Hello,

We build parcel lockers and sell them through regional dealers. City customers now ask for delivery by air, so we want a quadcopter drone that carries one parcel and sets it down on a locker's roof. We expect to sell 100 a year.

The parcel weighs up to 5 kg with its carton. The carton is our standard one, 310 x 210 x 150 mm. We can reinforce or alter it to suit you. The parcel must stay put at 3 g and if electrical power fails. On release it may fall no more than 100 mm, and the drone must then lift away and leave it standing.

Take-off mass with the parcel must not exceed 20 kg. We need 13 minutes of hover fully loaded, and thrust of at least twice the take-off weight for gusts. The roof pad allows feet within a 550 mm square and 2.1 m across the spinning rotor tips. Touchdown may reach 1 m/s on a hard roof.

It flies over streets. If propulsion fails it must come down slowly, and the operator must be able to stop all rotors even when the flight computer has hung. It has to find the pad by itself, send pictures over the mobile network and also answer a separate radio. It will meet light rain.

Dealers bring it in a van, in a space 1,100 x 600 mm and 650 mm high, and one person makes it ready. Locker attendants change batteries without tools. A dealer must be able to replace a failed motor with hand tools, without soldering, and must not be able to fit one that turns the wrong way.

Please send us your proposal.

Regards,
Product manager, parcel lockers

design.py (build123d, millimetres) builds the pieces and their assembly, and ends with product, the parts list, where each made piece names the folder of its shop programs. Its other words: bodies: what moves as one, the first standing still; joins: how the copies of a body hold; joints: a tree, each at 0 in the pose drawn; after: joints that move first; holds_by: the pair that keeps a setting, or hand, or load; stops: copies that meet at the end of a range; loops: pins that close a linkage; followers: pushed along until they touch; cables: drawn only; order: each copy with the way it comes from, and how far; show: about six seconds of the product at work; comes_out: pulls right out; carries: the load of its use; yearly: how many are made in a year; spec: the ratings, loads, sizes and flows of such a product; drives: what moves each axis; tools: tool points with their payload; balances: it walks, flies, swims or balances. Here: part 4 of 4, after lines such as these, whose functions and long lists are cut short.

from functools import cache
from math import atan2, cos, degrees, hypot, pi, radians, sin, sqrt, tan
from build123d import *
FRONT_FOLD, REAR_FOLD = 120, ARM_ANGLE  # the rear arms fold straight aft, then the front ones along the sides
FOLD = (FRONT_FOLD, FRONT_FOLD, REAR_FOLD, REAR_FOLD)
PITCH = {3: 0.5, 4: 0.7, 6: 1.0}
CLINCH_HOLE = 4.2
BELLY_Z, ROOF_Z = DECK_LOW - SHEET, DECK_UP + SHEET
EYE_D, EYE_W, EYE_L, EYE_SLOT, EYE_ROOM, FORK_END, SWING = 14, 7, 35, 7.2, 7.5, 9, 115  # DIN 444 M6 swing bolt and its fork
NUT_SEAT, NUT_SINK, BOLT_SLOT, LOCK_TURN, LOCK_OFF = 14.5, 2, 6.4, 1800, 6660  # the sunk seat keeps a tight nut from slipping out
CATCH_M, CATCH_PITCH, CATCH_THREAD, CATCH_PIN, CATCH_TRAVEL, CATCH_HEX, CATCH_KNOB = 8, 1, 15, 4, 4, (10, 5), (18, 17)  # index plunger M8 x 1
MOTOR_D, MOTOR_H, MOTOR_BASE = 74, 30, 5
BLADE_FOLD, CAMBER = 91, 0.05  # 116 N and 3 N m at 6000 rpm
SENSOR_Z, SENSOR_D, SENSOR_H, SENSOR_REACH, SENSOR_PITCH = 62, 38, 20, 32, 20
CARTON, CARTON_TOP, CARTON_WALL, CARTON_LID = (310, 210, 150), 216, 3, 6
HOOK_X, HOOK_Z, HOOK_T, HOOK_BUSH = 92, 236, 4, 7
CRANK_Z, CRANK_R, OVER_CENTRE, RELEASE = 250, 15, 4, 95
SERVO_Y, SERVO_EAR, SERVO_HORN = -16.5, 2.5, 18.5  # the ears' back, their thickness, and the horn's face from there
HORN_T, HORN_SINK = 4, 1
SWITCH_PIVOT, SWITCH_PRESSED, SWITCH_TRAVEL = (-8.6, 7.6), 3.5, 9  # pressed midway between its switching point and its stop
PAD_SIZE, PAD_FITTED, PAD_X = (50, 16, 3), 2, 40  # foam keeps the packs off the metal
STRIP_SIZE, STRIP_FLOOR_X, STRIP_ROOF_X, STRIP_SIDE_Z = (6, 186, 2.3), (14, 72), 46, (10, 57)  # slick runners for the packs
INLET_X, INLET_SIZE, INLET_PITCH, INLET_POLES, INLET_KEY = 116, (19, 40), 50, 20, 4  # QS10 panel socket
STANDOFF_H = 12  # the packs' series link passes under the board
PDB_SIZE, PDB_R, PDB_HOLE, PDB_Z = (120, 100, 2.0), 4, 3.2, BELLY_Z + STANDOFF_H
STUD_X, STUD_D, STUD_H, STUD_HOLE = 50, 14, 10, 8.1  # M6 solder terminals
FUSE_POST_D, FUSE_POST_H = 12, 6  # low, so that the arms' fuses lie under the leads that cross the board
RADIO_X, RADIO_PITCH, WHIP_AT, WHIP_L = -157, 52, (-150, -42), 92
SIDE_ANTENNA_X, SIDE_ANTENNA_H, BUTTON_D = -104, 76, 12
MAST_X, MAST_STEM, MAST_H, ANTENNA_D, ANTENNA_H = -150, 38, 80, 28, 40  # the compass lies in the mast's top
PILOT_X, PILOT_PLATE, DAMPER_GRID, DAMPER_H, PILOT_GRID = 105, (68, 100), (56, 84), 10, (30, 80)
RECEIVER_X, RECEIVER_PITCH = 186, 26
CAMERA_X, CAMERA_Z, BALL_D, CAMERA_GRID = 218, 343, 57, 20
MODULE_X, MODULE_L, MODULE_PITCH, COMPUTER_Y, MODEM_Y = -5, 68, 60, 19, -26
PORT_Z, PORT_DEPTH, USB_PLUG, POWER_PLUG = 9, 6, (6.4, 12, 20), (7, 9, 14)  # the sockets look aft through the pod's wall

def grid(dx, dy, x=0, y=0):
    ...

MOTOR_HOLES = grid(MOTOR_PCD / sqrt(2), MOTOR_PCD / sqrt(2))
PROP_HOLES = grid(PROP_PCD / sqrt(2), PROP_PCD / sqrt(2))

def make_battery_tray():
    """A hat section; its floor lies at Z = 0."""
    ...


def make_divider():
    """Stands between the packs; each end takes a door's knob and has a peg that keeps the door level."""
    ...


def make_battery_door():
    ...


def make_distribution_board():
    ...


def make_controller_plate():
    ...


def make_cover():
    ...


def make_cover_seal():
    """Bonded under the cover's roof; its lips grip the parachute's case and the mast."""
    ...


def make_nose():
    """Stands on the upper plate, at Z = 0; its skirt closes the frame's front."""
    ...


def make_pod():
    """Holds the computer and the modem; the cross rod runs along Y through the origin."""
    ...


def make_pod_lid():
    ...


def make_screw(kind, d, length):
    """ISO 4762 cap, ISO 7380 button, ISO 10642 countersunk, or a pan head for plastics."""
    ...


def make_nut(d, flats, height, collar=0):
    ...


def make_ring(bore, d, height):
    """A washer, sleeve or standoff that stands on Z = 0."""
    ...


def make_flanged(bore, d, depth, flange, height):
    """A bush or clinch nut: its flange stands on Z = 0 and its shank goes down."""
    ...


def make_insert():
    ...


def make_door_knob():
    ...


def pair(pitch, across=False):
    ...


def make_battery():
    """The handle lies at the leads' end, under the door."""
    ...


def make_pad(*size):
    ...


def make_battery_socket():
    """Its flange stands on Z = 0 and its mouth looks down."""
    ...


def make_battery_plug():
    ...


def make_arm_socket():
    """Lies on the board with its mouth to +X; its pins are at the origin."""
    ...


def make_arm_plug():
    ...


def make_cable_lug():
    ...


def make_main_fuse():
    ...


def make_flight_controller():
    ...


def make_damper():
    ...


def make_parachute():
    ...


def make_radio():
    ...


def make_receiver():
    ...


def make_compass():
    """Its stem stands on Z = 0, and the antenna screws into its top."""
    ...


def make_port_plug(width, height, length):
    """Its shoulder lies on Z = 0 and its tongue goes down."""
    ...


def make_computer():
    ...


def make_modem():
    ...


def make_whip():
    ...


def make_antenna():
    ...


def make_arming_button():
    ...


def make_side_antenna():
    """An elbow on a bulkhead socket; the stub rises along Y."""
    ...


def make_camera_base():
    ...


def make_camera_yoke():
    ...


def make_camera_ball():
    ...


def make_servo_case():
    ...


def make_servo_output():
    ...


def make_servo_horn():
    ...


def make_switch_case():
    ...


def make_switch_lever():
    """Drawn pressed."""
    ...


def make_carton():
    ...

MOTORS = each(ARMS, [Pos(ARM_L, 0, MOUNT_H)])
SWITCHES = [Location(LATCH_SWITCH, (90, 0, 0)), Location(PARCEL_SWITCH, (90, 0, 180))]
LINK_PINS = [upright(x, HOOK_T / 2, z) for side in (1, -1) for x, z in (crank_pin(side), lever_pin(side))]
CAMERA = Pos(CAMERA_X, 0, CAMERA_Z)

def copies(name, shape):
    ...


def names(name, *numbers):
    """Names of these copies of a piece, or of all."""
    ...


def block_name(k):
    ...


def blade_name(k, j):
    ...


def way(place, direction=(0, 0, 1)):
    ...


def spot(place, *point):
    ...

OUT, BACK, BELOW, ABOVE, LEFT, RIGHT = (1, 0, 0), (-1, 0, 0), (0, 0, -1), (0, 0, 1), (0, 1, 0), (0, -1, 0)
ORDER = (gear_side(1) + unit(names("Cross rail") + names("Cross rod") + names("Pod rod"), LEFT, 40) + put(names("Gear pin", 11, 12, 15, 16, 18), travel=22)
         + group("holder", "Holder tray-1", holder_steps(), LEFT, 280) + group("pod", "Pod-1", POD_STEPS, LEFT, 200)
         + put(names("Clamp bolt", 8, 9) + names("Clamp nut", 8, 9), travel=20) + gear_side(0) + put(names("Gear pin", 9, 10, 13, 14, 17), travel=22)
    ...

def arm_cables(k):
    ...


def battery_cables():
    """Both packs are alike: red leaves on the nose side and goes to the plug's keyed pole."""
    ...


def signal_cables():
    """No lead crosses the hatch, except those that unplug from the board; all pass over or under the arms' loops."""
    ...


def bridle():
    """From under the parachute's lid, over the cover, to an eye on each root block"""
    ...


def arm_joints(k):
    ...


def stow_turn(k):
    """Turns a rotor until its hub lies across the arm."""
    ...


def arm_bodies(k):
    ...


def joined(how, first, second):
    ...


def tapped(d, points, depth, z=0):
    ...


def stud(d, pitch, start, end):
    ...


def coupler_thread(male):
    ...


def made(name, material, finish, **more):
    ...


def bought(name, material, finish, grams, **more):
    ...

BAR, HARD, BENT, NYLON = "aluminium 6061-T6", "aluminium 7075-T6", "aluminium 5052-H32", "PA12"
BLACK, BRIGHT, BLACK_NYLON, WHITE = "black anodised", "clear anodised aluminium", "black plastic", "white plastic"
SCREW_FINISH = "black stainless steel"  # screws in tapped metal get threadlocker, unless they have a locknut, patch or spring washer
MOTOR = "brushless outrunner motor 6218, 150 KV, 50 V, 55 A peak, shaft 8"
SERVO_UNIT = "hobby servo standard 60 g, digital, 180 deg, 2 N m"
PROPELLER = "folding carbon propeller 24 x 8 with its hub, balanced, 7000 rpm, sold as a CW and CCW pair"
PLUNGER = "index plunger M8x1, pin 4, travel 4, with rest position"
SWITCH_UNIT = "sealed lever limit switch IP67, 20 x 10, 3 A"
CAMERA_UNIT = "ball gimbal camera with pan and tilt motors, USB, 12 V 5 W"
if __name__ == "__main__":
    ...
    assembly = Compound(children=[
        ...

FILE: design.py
        *copies("Servo case", make_servo_case()),  # Servo case
        *copies("Servo output", make_servo_output()),  # Servo output
        *copies("Servo horn", make_servo_horn()),  # Servo horn
        *copies("Horn screw", make_screw("button", 3, 6)),  # Horn screw
        *copies("Servo screw", make_screw("pan", 2.9, 9.5)),  # Servo screw
        *copies("Switch case", make_switch_case()),  # Switch case
        *copies("Switch lever", make_switch_lever()),  # Switch lever
        *copies("Switch screw", make_screw("cap", 2, 12)),  # Switch screw
        *copies("Switch nut", make_nut(2, 4, 1.6)),  # Switch nut
        *copies("Carton", make_carton()),  # Carton
        *copies("Battery tray", make_battery_tray()),  # Battery tray
        *copies("Divider", make_divider()),  # Divider
        *copies("Divider screw", make_screw("pan", 2.9, 9.5)),  # Divider screw
        *copies("Door insert", make_insert()),  # Door insert
        *copies("Battery", make_battery()),  # Battery
        *copies("Battery door", make_battery_door()),  # Battery door
        *copies("Bay pad", make_pad(*PAD_SIZE)),  # Bay pad
        *copies("Bay strip", make_pad(*STRIP_SIZE)),  # Bay strip
        *copies("Door knob", make_door_knob()),  # Door knob
        *copies("Battery socket", make_battery_socket()),  # Battery socket
        *copies("Battery plug", make_battery_plug()),  # Battery plug
        *copies("Belly unit screw", make_screw("button", 3, 6)),  # Belly unit screw
        *copies("Board standoff", make_ring(3, CLINCH_HOLE, STANDOFF_H)),  # Board standoff
        *copies("Distribution board", make_distribution_board()),  # Distribution board
        *copies("Board screw", make_screw("button", 3, 8)),  # Board screw
        *copies("Arm socket", make_arm_socket()),  # Arm socket
        *copies("Arm plug", make_arm_plug()),  # Arm plug
        *copies("Board terminal", make_flanged(6, STUD_HOLE - 0.1, PDB_SIZE[2], STUD_D, STUD_H)),  # Board terminal
        *copies("Main fuse", make_main_fuse()),  # Main fuse
        *copies("Arm terminal", make_flanged(6, STUD_HOLE - 0.1, PDB_SIZE[2], FUSE_POST_D, FUSE_POST_H)),  # Arm terminal
        *copies("Arm fuse", make_main_fuse()),  # Arm fuse
        *copies("Fuse screw", make_screw("button", 6, 10)),  # Fuse screw
        *copies("Cable lug", make_cable_lug()),  # Cable lug
        *copies("Terminal washer", make_ring(6.1, 11.8, 1.6)),  # Terminal washer
        *copies("Terminal screw", make_screw("cap", 6, 12)),  # Terminal screw
        *copies("Radio", make_radio()),  # Radio
        *copies("Whip antenna", make_whip()),  # Whip antenna
        *copies("Side antenna", make_side_antenna()),  # Side antenna
        *copies("Antenna nut", make_nut(6, 10, 3)),  # Antenna nut
        *copies("Arming button", make_arming_button()),  # Arming button
        *copies("Button nut", make_nut(BUTTON_D, 18, 6)),  # Button nut
        *copies("Satellite antenna", make_antenna()),  # Satellite antenna
        *copies("Mast nut", make_nut(10, 16, 5)),  # Mast nut
        *copies("Parachute", make_parachute()),  # Parachute
        *copies("Parachute screw", make_screw("button", 3, 8)),  # Parachute screw
        *copies("Damper", make_damper()),  # Damper
        *copies("Controller plate", make_controller_plate()),  # Controller plate
        *copies("Flight controller", make_flight_controller()),  # Flight controller
        *copies("Roof unit screw", make_screw("button", 3, 6)),  # Roof unit screw
        *copies("Compass", make_compass()),  # Compass
        *copies("Receiver", make_receiver()),  # Receiver
        *copies("Nose", make_nose()),  # Nose
        *copies("Nose screw", make_screw("pan", 2.9, 9.5)),  # Nose screw
        *copies("Cover", make_cover()),  # Cover
        *copies("Cover seal", make_cover_seal()),  # Cover seal
        *copies("Cover washer", make_ring(3.2, 7, 0.5)),  # Cover washer
        *copies("Cover screw", make_screw("button", 3, 8)),  # Cover screw
        *copies("Camera base", make_camera_base()),  # Camera base
        *copies("Camera yoke", make_camera_yoke()),  # Camera yoke
        *copies("Camera ball", make_camera_ball()),  # Camera ball
        *copies("Pod", make_pod()),  # Pod
        *copies("Pod lid", make_pod_lid()),  # Pod lid
        *copies("Lid screw", make_screw("pan", 2.9, 9.5)),  # Lid screw
        *copies("Computer", make_computer()),  # Computer
        *copies("Modem", make_modem()),  # Modem
        *copies("Module screw", make_screw("button", 3, 6)),  # Module screw
        *copies("USB plug", make_port_plug(*USB_PLUG)),  # USB plug
        *copies("Computer plug", make_port_plug(*POWER_PLUG)),  # Computer plug
    ])

ALL, BLOCKS = range(1, 5), [block_name(k) for k in range(4)]
product = {
    "name": "Parcel delivery quadcopter",
    "yearly": 100,
    "pieces": {
        **made("Lower plate", BAR, BLACK),
        **made("Upper plate", BAR, BLACK),
        **made("Side beam", BENT, BRIGHT),
        **made("Tail plate", BENT, BLACK),
        **made("Root block", BAR, BRIGHT),
        **made("Rear root block", BAR, BRIGHT),
        **made("Block liner", NYLON, BLACK_NYLON),
        **made("Hinge leaf", BAR, BRIGHT),
        **made("Arm cone", BAR, BLACK),
        **made("Inner tube", HARD, BLACK),
        **made("Outer tube", HARD, BLACK),
        **made("Coupler socket", BAR, BLACK, threads=coupler_thread(True)),
        **made("Coupler plug", BAR, BLACK),
        **made("Lock sleeve", BAR, BLACK, threads=coupler_thread(False)),
        **made("Motor mount", BAR, BLACK),
        **made("Belly cover", NYLON, BLACK_NYLON),
        **made("Lens", "acrylic", "clear"),
        **made("Light board", "FR4", WHITE),
        **made("Leg socket", BAR, BLACK),
        **made("Leg", HARD, BLACK),
        **made("Skid tee", NYLON, BLACK_NYLON),
        **made("Skid tube", HARD, BLACK),
        **made("Cross rail", HARD, BLACK),
        **made("Skid corner", NYLON, BLACK_NYLON),
        **made("Leg clamp", NYLON, BLACK_NYLON),
        **made("Cross rod", BAR, BLACK),
        **made("Pod rod", BAR, BRIGHT),
        **made("Sensor bracket", NYLON, BLACK_NYLON),
        **made("Holder tray", BENT, BRIGHT),
        **made("Box guide", NYLON, "#cfc4b6 plastic"),
        **made("Hook post", BAR, BRIGHT),
        **made("Spine", BAR, BRIGHT),
        **made("Hook", "stainless steel 304", "stainless steel"),
        **made("Link", "acetal (POM)", BLACK_NYLON),
        **made("Servo bracket", NYLON, WHITE),
        **made("Battery tray", BENT, BLACK),
        **made("Divider", NYLON, BLACK_NYLON),
        **made("Battery door", BENT, "grey anodised"),
        **made("Distribution board", "FR4", "green plastic"),
        **made("Controller plate", BAR, BLACK),
        **made("Nose", NYLON, BLACK_NYLON),
        **made("Cover", "ASA", WHITE),
        **made("Cover seal", "rubber", "black rubber"),  # EPDM sheet
        **made("Pod", NYLON, WHITE),
        **made("Pod lid", NYLON, WHITE),
        "Clinch nut": {"bought": "CLINCH M3", "finish": "stainless steel"},
        "Beam screw": {"bought": "ISO7380 M3x8", "finish": SCREW_FINISH},
        "Deck screw": {"bought": "ISO7380 M4x10", "finish": SCREW_FINISH},
        "Eye strap": bought("eye strap 47 x 10 x 14, holes at 37, stainless, breaks at 6 kN", "stainless steel 316", "stainless steel", 9),
        "Strap screw": {"bought": "ISO7380 M4x12", "finish": SCREW_FINISH},
        "Grommet": bought("rubber grommet for a 16 mm hole, 16 x 12, 1.5 mm panel", "rubber", "black rubber", 1.4),
        "Front grommet": bought("rubber grommet for a 20 mm hole, 20 x 15, 1.5 mm panel", "rubber", "black rubber", 1.9),
        "Fold grommet": bought("rubber grommet for a 20 mm hole, 20 x 12, 1.5 mm panel", "rubber", "black rubber", 2),
        "Nose grommet": bought("rubber grommet for a 9 mm hole, 9 x 6, 1.5 mm panel", "rubber", "black rubber", 0.5),
        "Hinge bush": bought("flanged composite bush 6 x 8 x 8, flange 12", "steel-backed bronze and ptfe", "tin", 1.8),
        "Hinge bolt": bought("shoulder screw 6 x 55, M5, ISO 7379, 12.9", "alloy steel 12.9", "nickel", 16, threads=stud(5, 0.8, -2.4, -9.5)),
        "Hinge washer": {"bought": "ISO7089 M5", "finish": "stainless steel"},
        "Hinge nut": {"bought": "ISO7040 M5", "finish": SCREW_FINISH},
        "Swing bolt": bought("swing bolt DIN 444 B M6 x 35", "stainless steel 304", "stainless steel", 12, threads=[{"male": True, "d": 6, "pitch": PITCH[6], "from": [10, 0, 0], "to": [EYE_L, 0, 0]}]),
        "Swing pin": {"bought": "ISO2338 6x18", "finish": "stainless steel"},
        "Lock nut": bought("nylon-insert flange nut M6, DIN 6926, class 8", "zinc steel", "blackened steel", 4.5, threads=tapped(6, [(0, 0)], 9.1)),
        "Catch body": bought(PLUNGER, "zinc steel", "zinc steel", 6, threads=stud(CATCH_M, CATCH_PITCH, -1, -CATCH_THREAD)),
        "Catch pin": bought(PLUNGER, "steel pin, blackened, with a pa6 knob", "black plastic", 6),
        "Catch nut": {"bought": "ISO4035 M8x1", "finish": "stainless steel"},
        "Cone screw": {"bought": "ISO7380 M3x6", "finish": SCREW_FINISH},
        "Cone pin": bought("slotted spring pin ISO 8752 4 x 35, heavy duty, 11.24 kN", "stainless spring steel", "stainless steel", 2.1, flexible=True),
        "Coupler connector": bought("in-line socket connector, 2 poles of 60 A and 4 signal pins, 19 across", "nylon, rubber and gilt brass", "black plastic", 8),
        "Harness plug": bought("in-line plug connector, 2 poles of 60 A and 4 signal pins, 19 across", "nylon and gilt brass", "black plastic", 7),
        "Key pin": {"bought": "ISO2338 3x6", "finish": "stainless steel"},
        "Sleeve O-ring": {"bought": "ORING 35x2", "finish": "black rubber"},
        "Coupler bolt": {"bought": "ISO7380 M4x40", "finish": SCREW_FINISH},
        "Mount bolt": {"bought": "ISO4762 M4x50", "finish": SCREW_FINISH},
        "Arm nut": {"bought": "ISO10511 M4", "finish": SCREW_FINISH},
        "Motor screw": {"bought": "ISO4762 M4x8", "finish": SCREW_FINISH},
        "Speed controller": bought("potted brushless speed controller ESC, field-oriented, 61 V 80 A, with bus capacitors, current telemetry and lamp output", "potted circuit board", "black plastic", 75),
        "Controller bolt": {"bought": "ISO7380 M3x8", "finish": SCREW_FINISH},
        "Light screw": {"bought": "TAPPING 2.2x6.5", "finish": SCREW_FINISH},
        "Motor base": bought(MOTOR, "aluminium 7075", "grey anodised", 50, threads=tapped(4, MOTOR_HOLES, MOTOR_BASE)),
        "Motor stator": bought(MOTOR, "silicon steel", "steel", 150),
        "Motor winding": bought(MOTOR, "copper", "copper", 90),
        "Motor bearing": bought(MOTOR, "bearing steel, 6900 sealed", "steel", 9),
        "Motor bell": bought(MOTOR, "aluminium and steel", BLACK, 85, threads=tapped(3, PROP_HOLES, -4.5, MOTOR_H)),
        "Motor magnets": bought(MOTOR, "neodymium", "nickel", 65),
        "Motor shaft": bought(MOTOR, "stainless steel", "stainless steel", 19),
        "Hub": bought(PROPELLER, "aluminium 7075", BLACK, 33),
        "Hub plate": bought(PROPELLER, "aluminium 7075", BLACK, 9),
        "Blade CCW": bought(PROPELLER, "carbon fibre on a foam core", "black plastic", 32),
        "Blade CW": bought(PROPELLER, "carbon fibre on a foam core", "black plastic", 32),
        "Hub screw": {"bought": "ISO4762 M3x18", "finish": SCREW_FINISH},
        "Blade bolt": bought(PROPELLER, "alloy steel 12.9", "blackened steel", 2.1),
        "Blade sleeve": bought(PROPELLER, "stainless steel 304", "stainless steel", 1.4),
        "Blade washer": bought(PROPELLER, "ptfe", WHITE, 0.25),
        "Blade nut": bought(PROPELLER, "stainless steel 304", SCREW_FINISH, 1),
        "Socket screw": {"bought": "ISO7380 M4x10", "finish": SCREW_FINISH},
        "Pinch screw": {"bought": "ISO4762 M4x20", "finish": SCREW_FINISH},
        "Locating screw": {"bought": "ISO7380 M3x6", "finish": SCREW_FINISH},
        "Tee bolt": {"bought": "ISO7380 M3x30", "finish": SCREW_FINISH},
        "Tee nut": {"bought": "ISO10511 M3", "finish": SCREW_FINISH},
        "Gear pin": bought("slotted spring pin ISO 8752 3 x 16, heavy duty, 6.32 kN", "stainless spring steel", "stainless steel", 0.53, flexible=True),
        "Clamp pin": bought("slotted spring pin ISO 8752 3 x 24, heavy duty, 6.32 kN", "stainless spring steel", "stainless steel", 0.8, flexible=True),
        "Clamp bolt": {"bought": "ISO7380 M3x16", "finish": SCREW_FINISH},
        "Clamp nut": {"bought": "ISO10511 M3", "finish": SCREW_FINISH},
        "Landing sensor": bought("landing camera with laser rangefinder module, USB, 5 V 2 W", "abs and glass", "black plastic", 30, threads=tapped(3, pair(SENSOR_PITCH), 6)),
        "Sensor screw": {"bought": "ISO7380 M3x8", "finish": SCREW_FINISH},
        "Cable tie": bought("cable tie 3.6 x 140, nylon, 180 N", "pa66, UV-stabilised", "black plastic", 0.7, flexible=True),
        "Guide screw": {"bought": "ISO10642 M3x12", "finish": SCREW_FINISH},
        "Guide nut": {"bought": "ISO10511 M3", "finish": SCREW_FINISH},
        "Lid pad": bought("self-adhesive foam pad 20 x 20 x 8, soft", "foam", "black rubber", 0.3),
        "Post screw": {"bought": "ISO7380 M3x8", "finish": SCREW_FINISH},
        "Spine screw": {"bought": "ISO7380 M4x8", "finish": SCREW_FINISH},
        "Hook bush": bought("flanged plain bush 5 x 7 x 5, flange 11, plastic", "filled pa6 with solid lubricant", "dark grey plastic", 0.2),
        "Hook washer": bought("ptfe washer 5.3 x 10 x 0.8", "ptfe", WHITE, 0.1),
        "Hook pivot": bought("shoulder screw 5 x 6, M4, 12.9", "alloy steel 12.9", "nickel", 3.4, threads=stud(4, PITCH[4], -2, -8)),
        "Link pin": bought("shoulder screw 4 x 6, M3, 12.9", "alloy steel 12.9", "nickel", 1.8, threads=stud(3, PITCH[3], -1.5, -7)),
        "Link washer": bought("ptfe washer 4.3 x 9 x 0.5", "ptfe", WHITE, 0.1),
        "Link nut": {"bought": "ISO4035 M3", "finish": "stainless steel"},
        "Bracket screw": {"bought": "TAPPING 2.9x9.5", "finish": SCREW_FINISH},
        "Servo case": bought(SERVO_UNIT, "pa6, glass-filled", "black plastic", 58.8),
        "Servo output": bought(SERVO_UNIT, "brass", "brass", 1.2, threads=tapped(3, [(0, 0)], -4.8, 15.4)),
        "Servo horn": bought("double servo horn for a 25-tooth spline, M3 holes at 30", "aluminium 6061", "red anodised", 4, threads=tapped(3, pair(2 * CRANK_R), -HORN_T, SERVO_HORN)),
        "Horn screw": {"bought": "ISO7380 M3x6", "finish": SCREW_FINISH},
        "Servo screw": {"bought": "TAPPING 2.9x9.5", "finish": SCREW_FINISH},
        "Switch case": bought(SWITCH_UNIT, "pbt", "black plastic", 1.6),
        "Switch lever": bought(SWITCH_UNIT, "stainless steel 301", "stainless steel", 0.15),
        "Switch screw": {"bought": "ISO4762 M2x12", "finish": SCREW_FINISH},
        "Switch nut": {"bought": "ISO4032 M2", "finish": "stainless steel"},
        "Carton": bought("corrugated carton 310 x 210 x 150, lid doubled with a plywood strip", "card", "#c9a47c paint", 260, prop=True),
        "Divider screw": {"bought": "TAPPING 2.9x9.5", "finish": SCREW_FINISH},
        "Door insert": {"bought": "INSERT M4x8", "finish": "brass"},
        "Battery": bought("lithium polymer battery pack 6S, 22.2 V 16 Ah 15C, with handle, protection board and thermistor", "lithium polymer cells", "black plastic", 1860),
        "Bay pad": bought("self-adhesive foam pad 50 x 16 x 3", "foam", "black rubber", 0.4),
        "Bay strip": bought("self-adhesive foam strip 186 x 6 x 2.3, faced with ptfe film", "foam", "black rubber", 0.5),
        "Door knob": bought("thumb screw M4 x 10 with nylon head 26 and locking patch", "nylon on steel", WHITE, 5, threads=stud(4, PITCH[4], 0, -10)),
        "Battery socket": bought("QS10 panel socket connector, 180 A, 380 A for a minute", "nylon and gilt brass", "black plastic", 30, threads=tapped(3, pair(INLET_PITCH, True), 5)),
        "Battery plug": bought("QS10 anti-spark plug connector, 180 A, 380 A for a minute", "nylon and gilt brass", "grey plastic", 28),
        "Belly unit screw": {"bought": "ISO7380 M3x6", "finish": SCREW_FINISH},
        "Board standoff": {"bought": "STANDOFF M3x12", "finish": "stainless steel"},
        "Board screw": {"bought": "ISO7380 M3x8", "finish": SCREW_FINISH},
        "Arm socket": bought("XT60 board socket connector, 60 A", "nylon and gilt brass", "yellow plastic", 5),
        "Arm plug": bought("XT60 plug connector, 60 A", "nylon and gilt brass", "yellow plastic", 4),
        "Board terminal": bought("solder terminal M6 for circuit boards, 250 A", "brass, tinned", "tin", 11, threads=tapped(6, [(0, 0)], -STUD_H - PDB_SIZE[2], STUD_H)),
        "Main fuse": bought("bolt-down MIDI fuse 200 A 58 V, M6 at 30", "tinned copper in pet", "green plastic", 4),
        "Arm terminal": bought("low solder terminal M6 for circuit boards, 100 A", "brass, tinned", "tin", 5, threads=tapped(6, [(0, 0)], -FUSE_POST_H - PDB_SIZE[2], FUSE_POST_H)),
        "Arm fuse": bought("bolt-down MIDI fuse 60 A 58 V, M6 at 30", "tinned copper in pet", "yellow plastic", 4),
        "Fuse screw": {"bought": "ISO7380 M6x10", "finish": SCREW_FINISH},
        "Cable lug": bought("bare ring terminal 10 mm2, M6", "copper, tinned", "tin", 3.6),
        "Terminal washer": bought("spring lock washer M6, DIN 127 B, 6.1 x 11.8 x 1.6", "zinc steel", "zinc steel", 0.85),
        "Terminal screw": {"bought": "ISO4762 M6x12", "finish": SCREW_FINISH},
        "Radio": bought("control and telemetry radio module 2.4 GHz with a stop contact, 5 V 2 W", "aluminium case", "aluminium", 45, threads=tapped(3, pair(RADIO_PITCH, True), 6)),
        "Whip antenna": bought("whip antenna 2.4 GHz with bulkhead socket", "tpe on brass", "black plastic", 12, threads=stud(6, 0.75, 0, -8)),
        "Side antenna": bought("elbow stub antenna with bulkhead socket", "tpe on brass", "black plastic", 12, threads=stud(6, 0.75, 0, -8)),
        "Antenna nut": {"bought": "ISO4035 M6x0.75", "finish": "stainless steel"},
        "Arming button": bought("sealed latching arming push button switch with lamp, 12 mm, 2 A", "stainless steel", "red plastic", 6, threads=stud(BUTTON_D, 0.75, 0, -15)),
        "Button nut": {"bought": "ISO4035 M12x0.75", "finish": "stainless steel"},
        "Satellite antenna": bought("helical GNSS antenna, screw-on", "abs", "black plastic", 18, threads=stud(6, 0.75, 0, -6)),
        "Mast nut": {"bought": "ISO4035 M10x0.75", "finish": "stainless steel"},
        "Parachute": bought("packed rescue parachute for 20 kg, with ejector, aramid bridle and self-powered trigger with a stop contact", "nylon canopy in an abs case", WHITE, 900),
        "Parachute screw": {"bought": "ISO7380 M3x8", "finish": SCREW_FINISH},
        "Damper": bought("silicone buffer mount 10 x 10 M3, two tapped holes", "silicone on brass", "blue rubber", 2, threads=tapped(3, [(0, 0)], 4.8) + tapped(3, [(0, 0)], -4.8, DAMPER_H)),
        "Flight controller": bought("flight controller on its carrier, three inertial units, two power inputs, 5 V 2.5 A", "aluminium and abs case", "orange plastic", 73, threads=tapped(3, grid(*PILOT_GRID), 6)),
        "Roof unit screw": {"bought": "ISO7380 M3x6", "finish": SCREW_FINISH},
        "Compass": bought("compass module on a mast, M10 foot, with antenna socket, 5 V 0.1 W", "abs on carbon tube", "black plastic", 22, threads=stud(10, 0.75, 0, -8) + [{**tapped(6, [(0, 0)], -7, MAST_H)[0], "pitch": 0.75}]),
        "Receiver": bought("RTK satellite receiver module, CAN, 5 V 1 W", "abs case", "dark grey plastic", 25, threads=tapped(3, pair(RECEIVER_PITCH, True), 6)),
        "Nose screw": {"bought": "TAPPING 2.9x9.5", "finish": SCREW_FINISH},
        "Cover washer": {"bought": "ISO7089 M3", "finish": "stainless steel"},
        "Cover screw": {"bought": "ISO7380 M3x8", "finish": SCREW_FINISH},
        "Camera base": bought(CAMERA_UNIT, "aluminium", BLACK, 30, threads=tapped(3, grid(CAMERA_GRID, CAMERA_GRID), -6, BELLY_Z - CAMERA_Z)),
        "Camera yoke": bought(CAMERA_UNIT, "aluminium", "grey plastic", 35),
        "Camera ball": bought(CAMERA_UNIT, "abs and glass", "grey plastic", 55),
        "Lid screw": {"bought": "TAPPING 2.9x9.5", "finish": SCREW_FINISH},
        "Computer": bought("mission computer module in a finned case, three USB ports, 12 V 6 W", "aluminium case", "#4a4433 paint", 80, threads=tapped(3, pair(MODULE_PITCH), 6)),
        "Modem": bought("LTE modem module, USB, 5 V 3 W", "aluminium case", "#4a4433 paint", 40, threads=tapped(3, pair(MODULE_PITCH), 6)),
        "Module screw": {"bought": "ISO7380 M3x6", "finish": SCREW_FINISH},
        "USB plug": bought("USB-C plug connector, moulded on its lead", "pvc on nickel-plated steel", "black plastic", 2),
        "Computer plug": bought("latching 5-pole plug connector, 3 A", "nylon", "black plastic", 1),
    },
    "bodies": {
        "frame": ["Lower plate-1"],
        **{name: body for k in range(4) for name, body in arm_bodies(k).items()},
        "crank": ["Servo output-1", "Servo horn-1", "Horn screw-1", *names("Link pin", 1, 3), *names("Link washer", 1, 3), *names("Link nut", 1, 3)],
        "front link": ["Link-1"],
        "rear link": ["Link-2"],
        "front hook": ["Hook-1", "Hook bush-1", "Link pin-2", "Link washer-2", "Link nut-2"],
        "rear hook": ["Hook-2", "Hook bush-2", "Link pin-4", "Link washer-4", "Link nut-4"],
        "camera yoke": ["Camera yoke-1"],
        "camera ball": ["Camera ball-1"],
        "parcel": ["Carton-1"],
        "latch feeler": ["Switch lever-1"],
        "parcel feeler": ["Switch lever-2"],
    },
    "joins": [
        # Clinch nuts and standoffs are pressed in until the sheet flows into their serrations; drawn plain
        *joined("press", names("Clinch nut"), names("Side beam", 2, 1, 2, 1) + names("Tail plate", 1, 1) + names("Side beam", 1, 1, 1, 2, 2, 2) + names("Tail plate", 1, 1) + names("Upper plate") * 6
                + names("Side beam", 2, 1, 2, 1)),
        *joined("press", names("Board standoff"), names("Lower plate") * 4),
        # Bushes are sold oversize for an H7 seat, and their flanges are trapped; drawn at the seat's size
        *joined("press", names("Hinge bush"), [block for block in BLOCKS for _ in range(2)]),
        *joined("press", names("Hook bush"), names("Hook")),
        *joined("press", names("Key pin") + names("Swing pin"), names("Coupler plug") + BLOCKS),
        # Spring pins are sold oversize and close up in their holes; drawn as they sit
        *joined("press", names("Cone pin") + names("Clamp pin"), names("Arm cone") + names("Leg", *ALL, 1, 4)),
        *joined("press", names("Gear pin"), names("Skid tube", 1, 1, 2, 2) * 2 + names("Cross rail", 2, 1, 1, 2) + names("Cross rod", 1, 2, 2, 1) + names("Pod rod") * 2),
        *joined("snap", names("Front grommet") + names("Grommet") + names("Nose grommet") + names("Fold grommet"), names("Lower plate") * 2 + names("Upper plate") * 2 + names("Hinge leaf")),
        *joined("press", names("Door insert"), names("Divider") * 2),  # knurled, and melted in with a hot tip
        *joined("press", names("Servo horn"), names("Servo output")),  # slides on a spline and is kept by its screw
        *joined("press", names("Arm plug") + names("Battery plug"), names("Arm socket") + names("Battery socket")),  # plugged by hand and held by sprung contacts
        *joined("press", names("Harness plug") + names("USB plug") + names("Computer plug"), names("Coupler connector") + names("Modem") + names("Computer") * 4),  # likewise
        *joined("press", names("Coupler connector"), names("Coupler plug")),  # by its rubber ribs, which are sold oversize; drawn as they sit
        *joined("solder", names("Arm socket") + names("Board terminal") + names("Arm terminal"), names("Distribution board") * 15),
        *joined("tie", names("Cable tie"), names("Leg", 1, 1, 1)),
        *joined("glue", names("Arm cone") * 2, names("Hinge leaf") + names("Inner tube")),
        *joined("glue", names("Inner tube") + names("Outer tube") * 2, names("Coupler socket") + names("Coupler plug") + names("Motor mount")),
        *joined("glue", names("Lens") + names("Block liner") + names("Cover seal"), names("Belly cover") + BLOCKS + names("Cover")),
        *joined("glue", names("Bay pad") + names("Bay strip") + names("Lid pad"), names("Battery door", 1, 1, 2, 2) + names("Lower plate") * 2 + names("Battery tray") * 8 + names("Holder tray") * 4),
        *joined("glue", names("Skid tee") + names("Skid corner") * 2, names("Skid tube", 1, 1, 2, 2) * 2 + names("Cross rail", 2, 1, 1, 2)),
        *joined("clamp", names("Leg socket") + names("Leg clamp") + names("Sensor bracket"), names("Leg", *ALL, *ALL, 1, 4, 1)),
        ["Pod-1", "Pod rod-1", "clamp"],
    ],
    "joints": [
        *[joint for k in range(4) for joint in arm_joints(k)],
        {"name": "release", "type": "hinge", "on": "frame", "moves": "crank", "at": [0, 0, CRANK_Z], "axis": [0, -1, 0], "range": [0, RELEASE]},
        *[joint for end, side, pin in (("front", 1, LINK_PINS[0]), ("rear", -1, LINK_PINS[2])) for joint in (
            {"name": f"{end} link", "type": "hinge", "on": "crank", "moves": f"{end} link", "at": spot(pin, 0, 0), "axis": LEFT},
            {"name": f"{end} hook", "type": "hinge", "on": "frame", "moves": f"{end} hook", "at": [side * HOOK_X, 0, HOOK_Z], "axis": [0, -side, 0]})],
        {"name": "parcel", "type": "slide", "on": "frame", "moves": "parcel", "at": [0, 0, CARTON_TOP], "axis": BELOW, "range": [0, CARTON_TOP - CARTON[2]], "after": {"release": RELEASE}, "comes_out": True,
         "holds_by": "load"},
        {"name": "latch feeler", "type": "hinge", "on": "frame", "moves": "latch feeler", "at": spot(SWITCHES[0], *SWITCH_PIVOT), "axis": way(SWITCHES[0]), "range": [0, SWITCH_TRAVEL]},
        {"name": "parcel feeler", "type": "hinge", "on": "frame", "moves": "parcel feeler", "at": spot(SWITCHES[1], *SWITCH_PIVOT), "axis": way(SWITCHES[1]), "range": [0, SWITCH_TRAVEL],
         "after": {"release": RELEASE, "parcel": 10}, "holds_by": "load"},  # the lid presses it in, and the switch's own spring follows the lid down
        {"name": "camera pan", "type": "hinge", "on": "frame", "moves": "camera yoke", "at": spot(CAMERA, 0, 0), "axis": ABOVE, "range": [-150, 150]},
        {"name": "camera tilt", "type": "hinge", "on": "camera yoke", "moves": "camera ball", "at": spot(CAMERA, 0, 0), "axis": LEFT, "range": [-20, 90]},
    ],
    "loops": [{"between": [f"{end} link", f"{end} hook"], "at": spot(pin, 0, 0), "axis": LEFT} for end, pin in (("front", LINK_PINS[1]), ("rear", LINK_PINS[3]))],
    "followers": [{"joint": "latch feeler", "between": ["Switch lever-1", "Link-1"], "toward": 1}],
    "stops": [
        *[{"joint": f"fold {n}", "at": at, "between": [f"Hinge leaf-{n}", BLOCKS[n - 1]]} for n in ALL for at in (0, FOLD[n - 1])],
        *[{"joint": f"blade {k + 1}{c}", "at": at, "between": [blade_name(k, j), f"Hub-{k + 1}"]} for k in range(4) for j, c in enumerate("ab") for at in (-BLADE_FOLD, BLADE_FOLD)],
        *[{"joint": f"swing {n}", "at": SWING, "between": [f"Swing bolt-{n}", BLOCKS[n - 1]]} for n in ALL],
        {"joint": "release", "at": 0, "between": ["Servo horn-1", "Servo bracket-1"]},
    ],
    "drives": [  # the camera's two motors lie inside the bought gimbal, and its ranges are its controller's
        *[{"joint": f"rotor {n}", "by": [f"Motor stator-{n}", f"Motor magnets-{n}"], "rated": 1.5, "peak": 3, "speed": 36000, "brake": False} for n in ALL],
        {"joint": "release", "by": ["Servo case-1", "Servo output-1"], "rated": 0.7, "peak": 2, "speed": 375, "brake": False},
        {"joint": "camera pan", "by": ["Camera base-1", "Camera yoke-1"], "rated": 0.03, "peak": 0.06, "speed": 90, "brake": False},
        {"joint": "camera tilt", "by": ["Camera yoke-1", "Camera ball-1"], "rated": 0.03, "peak": 0.06, "speed": 90, "brake": False},
    ],
    "tools": [{"on": "Holder tray-1", "at": [0, 0, CARTON_TOP - CARTON[2] / 2], "payload_kg": 5}],
    "balances": True,
    "carries": [{"on": names("Hook"), "newtons": 150}],
    # Supply: two like 6S packs in series give 44.4 V, 58 A in loaded hover and 220 A for seconds, through the QS10 plugs (pulled to isolate), 8 AWG leads, the 200 A main fuse and the board's planes.
    # Each pack's own board balances and guards it on charge; in flight only the fuses may cut, and the flight controller lands on low voltage. Each of the four regulators has a fuse of its own.
    # 44.4 V: four XT60 outlets behind a 60 A fuse each, 12 AWG pairs in the arms' harnesses and the couplers' in-line plugs to the 80 A speed controllers, which report their current;
    # three 14 AWG phase leads from each to its motor (sensorless, no brake).
    # 5 V 5 A: flight controller by the controller harness; receiver and compass by their leads from the flight controller.
    # 5 V 5 A, a second one: the flight controller's other power input by the backup lead, and the radio. Either 5 V rail alone feeds the flight controller and the stop gate.
    # 6.8 V 5 A: release servo. The latch and parcel switches have a header each.
    # 12 V 3 A: computer, ball camera, and behind a fuse the lamps (arm signal lead, speed controller, light board).
    # USB, from the computer: pictures and commands of the ball camera; pictures, range and power of the landing sensor; the modem. Its serial link to the flight controller runs in its supply lead.
    # Stop: the arming button, the radio and the parachute's trigger (which has its own cell) each close a contact on the board, whose gate then cuts the pulses to all four arms, whatever the flight controller does.
    "cables": [cable for k in range(4) for cable in arm_cables(k)] + battery_cables() + signal_cables() + bridle(),
    "order": ORDER,
    "show": [
        {"move": {**{f"rotor {n}": 1080 for n in ALL}, "camera tilt": 70, "camera pan": 40}, "seconds": 2, "steady": True},
        {"move": {**{f"rotor {n}": 1440 for n in ALL}, "release": RELEASE}, "seconds": 0.7, "steady": True},
        {"move": {**{f"rotor {n}": 1800 + stow_turn(n - 1) for n in ALL}, "parcel": CARTON_TOP - CARTON[2], "parcel feeler": SWITCH_TRAVEL, "camera tilt": 0, "camera pan": 0}, "seconds": 1.2},
        {"move": {name: value for n in ALL for name, value in ((f"blade {n}a", 90), (f"blade {n}b", -90), (f"lock {n}", LOCK_TURN))}, "seconds": 0.8},
        {"move": {name: value for n in ALL for name, value in ((f"swing {n}", SWING), (f"catch {n}", CATCH_TRAVEL))}, "seconds": 0.4},
        {"move": {"fold 3": REAR_FOLD, "fold 4": REAR_FOLD}, "seconds": 0.6},
        {"move": {"fold 1": FRONT_FOLD, "fold 2": FRONT_FOLD}, "seconds": 1},
        {"move": {f"catch {n}": 0 for n in ALL}, "seconds": 0.2},
    ],
    "spec": {"grams": 12960, "volts": 44.4, "watts": 2600, "run_hours": 0.22,
             "loads": [{"on": f"Motor mount-{n}", "newtons": 116, "way": ABOVE, "at": spot(MOTORS[n - 1], 0, 0)} for n in ALL]},
}
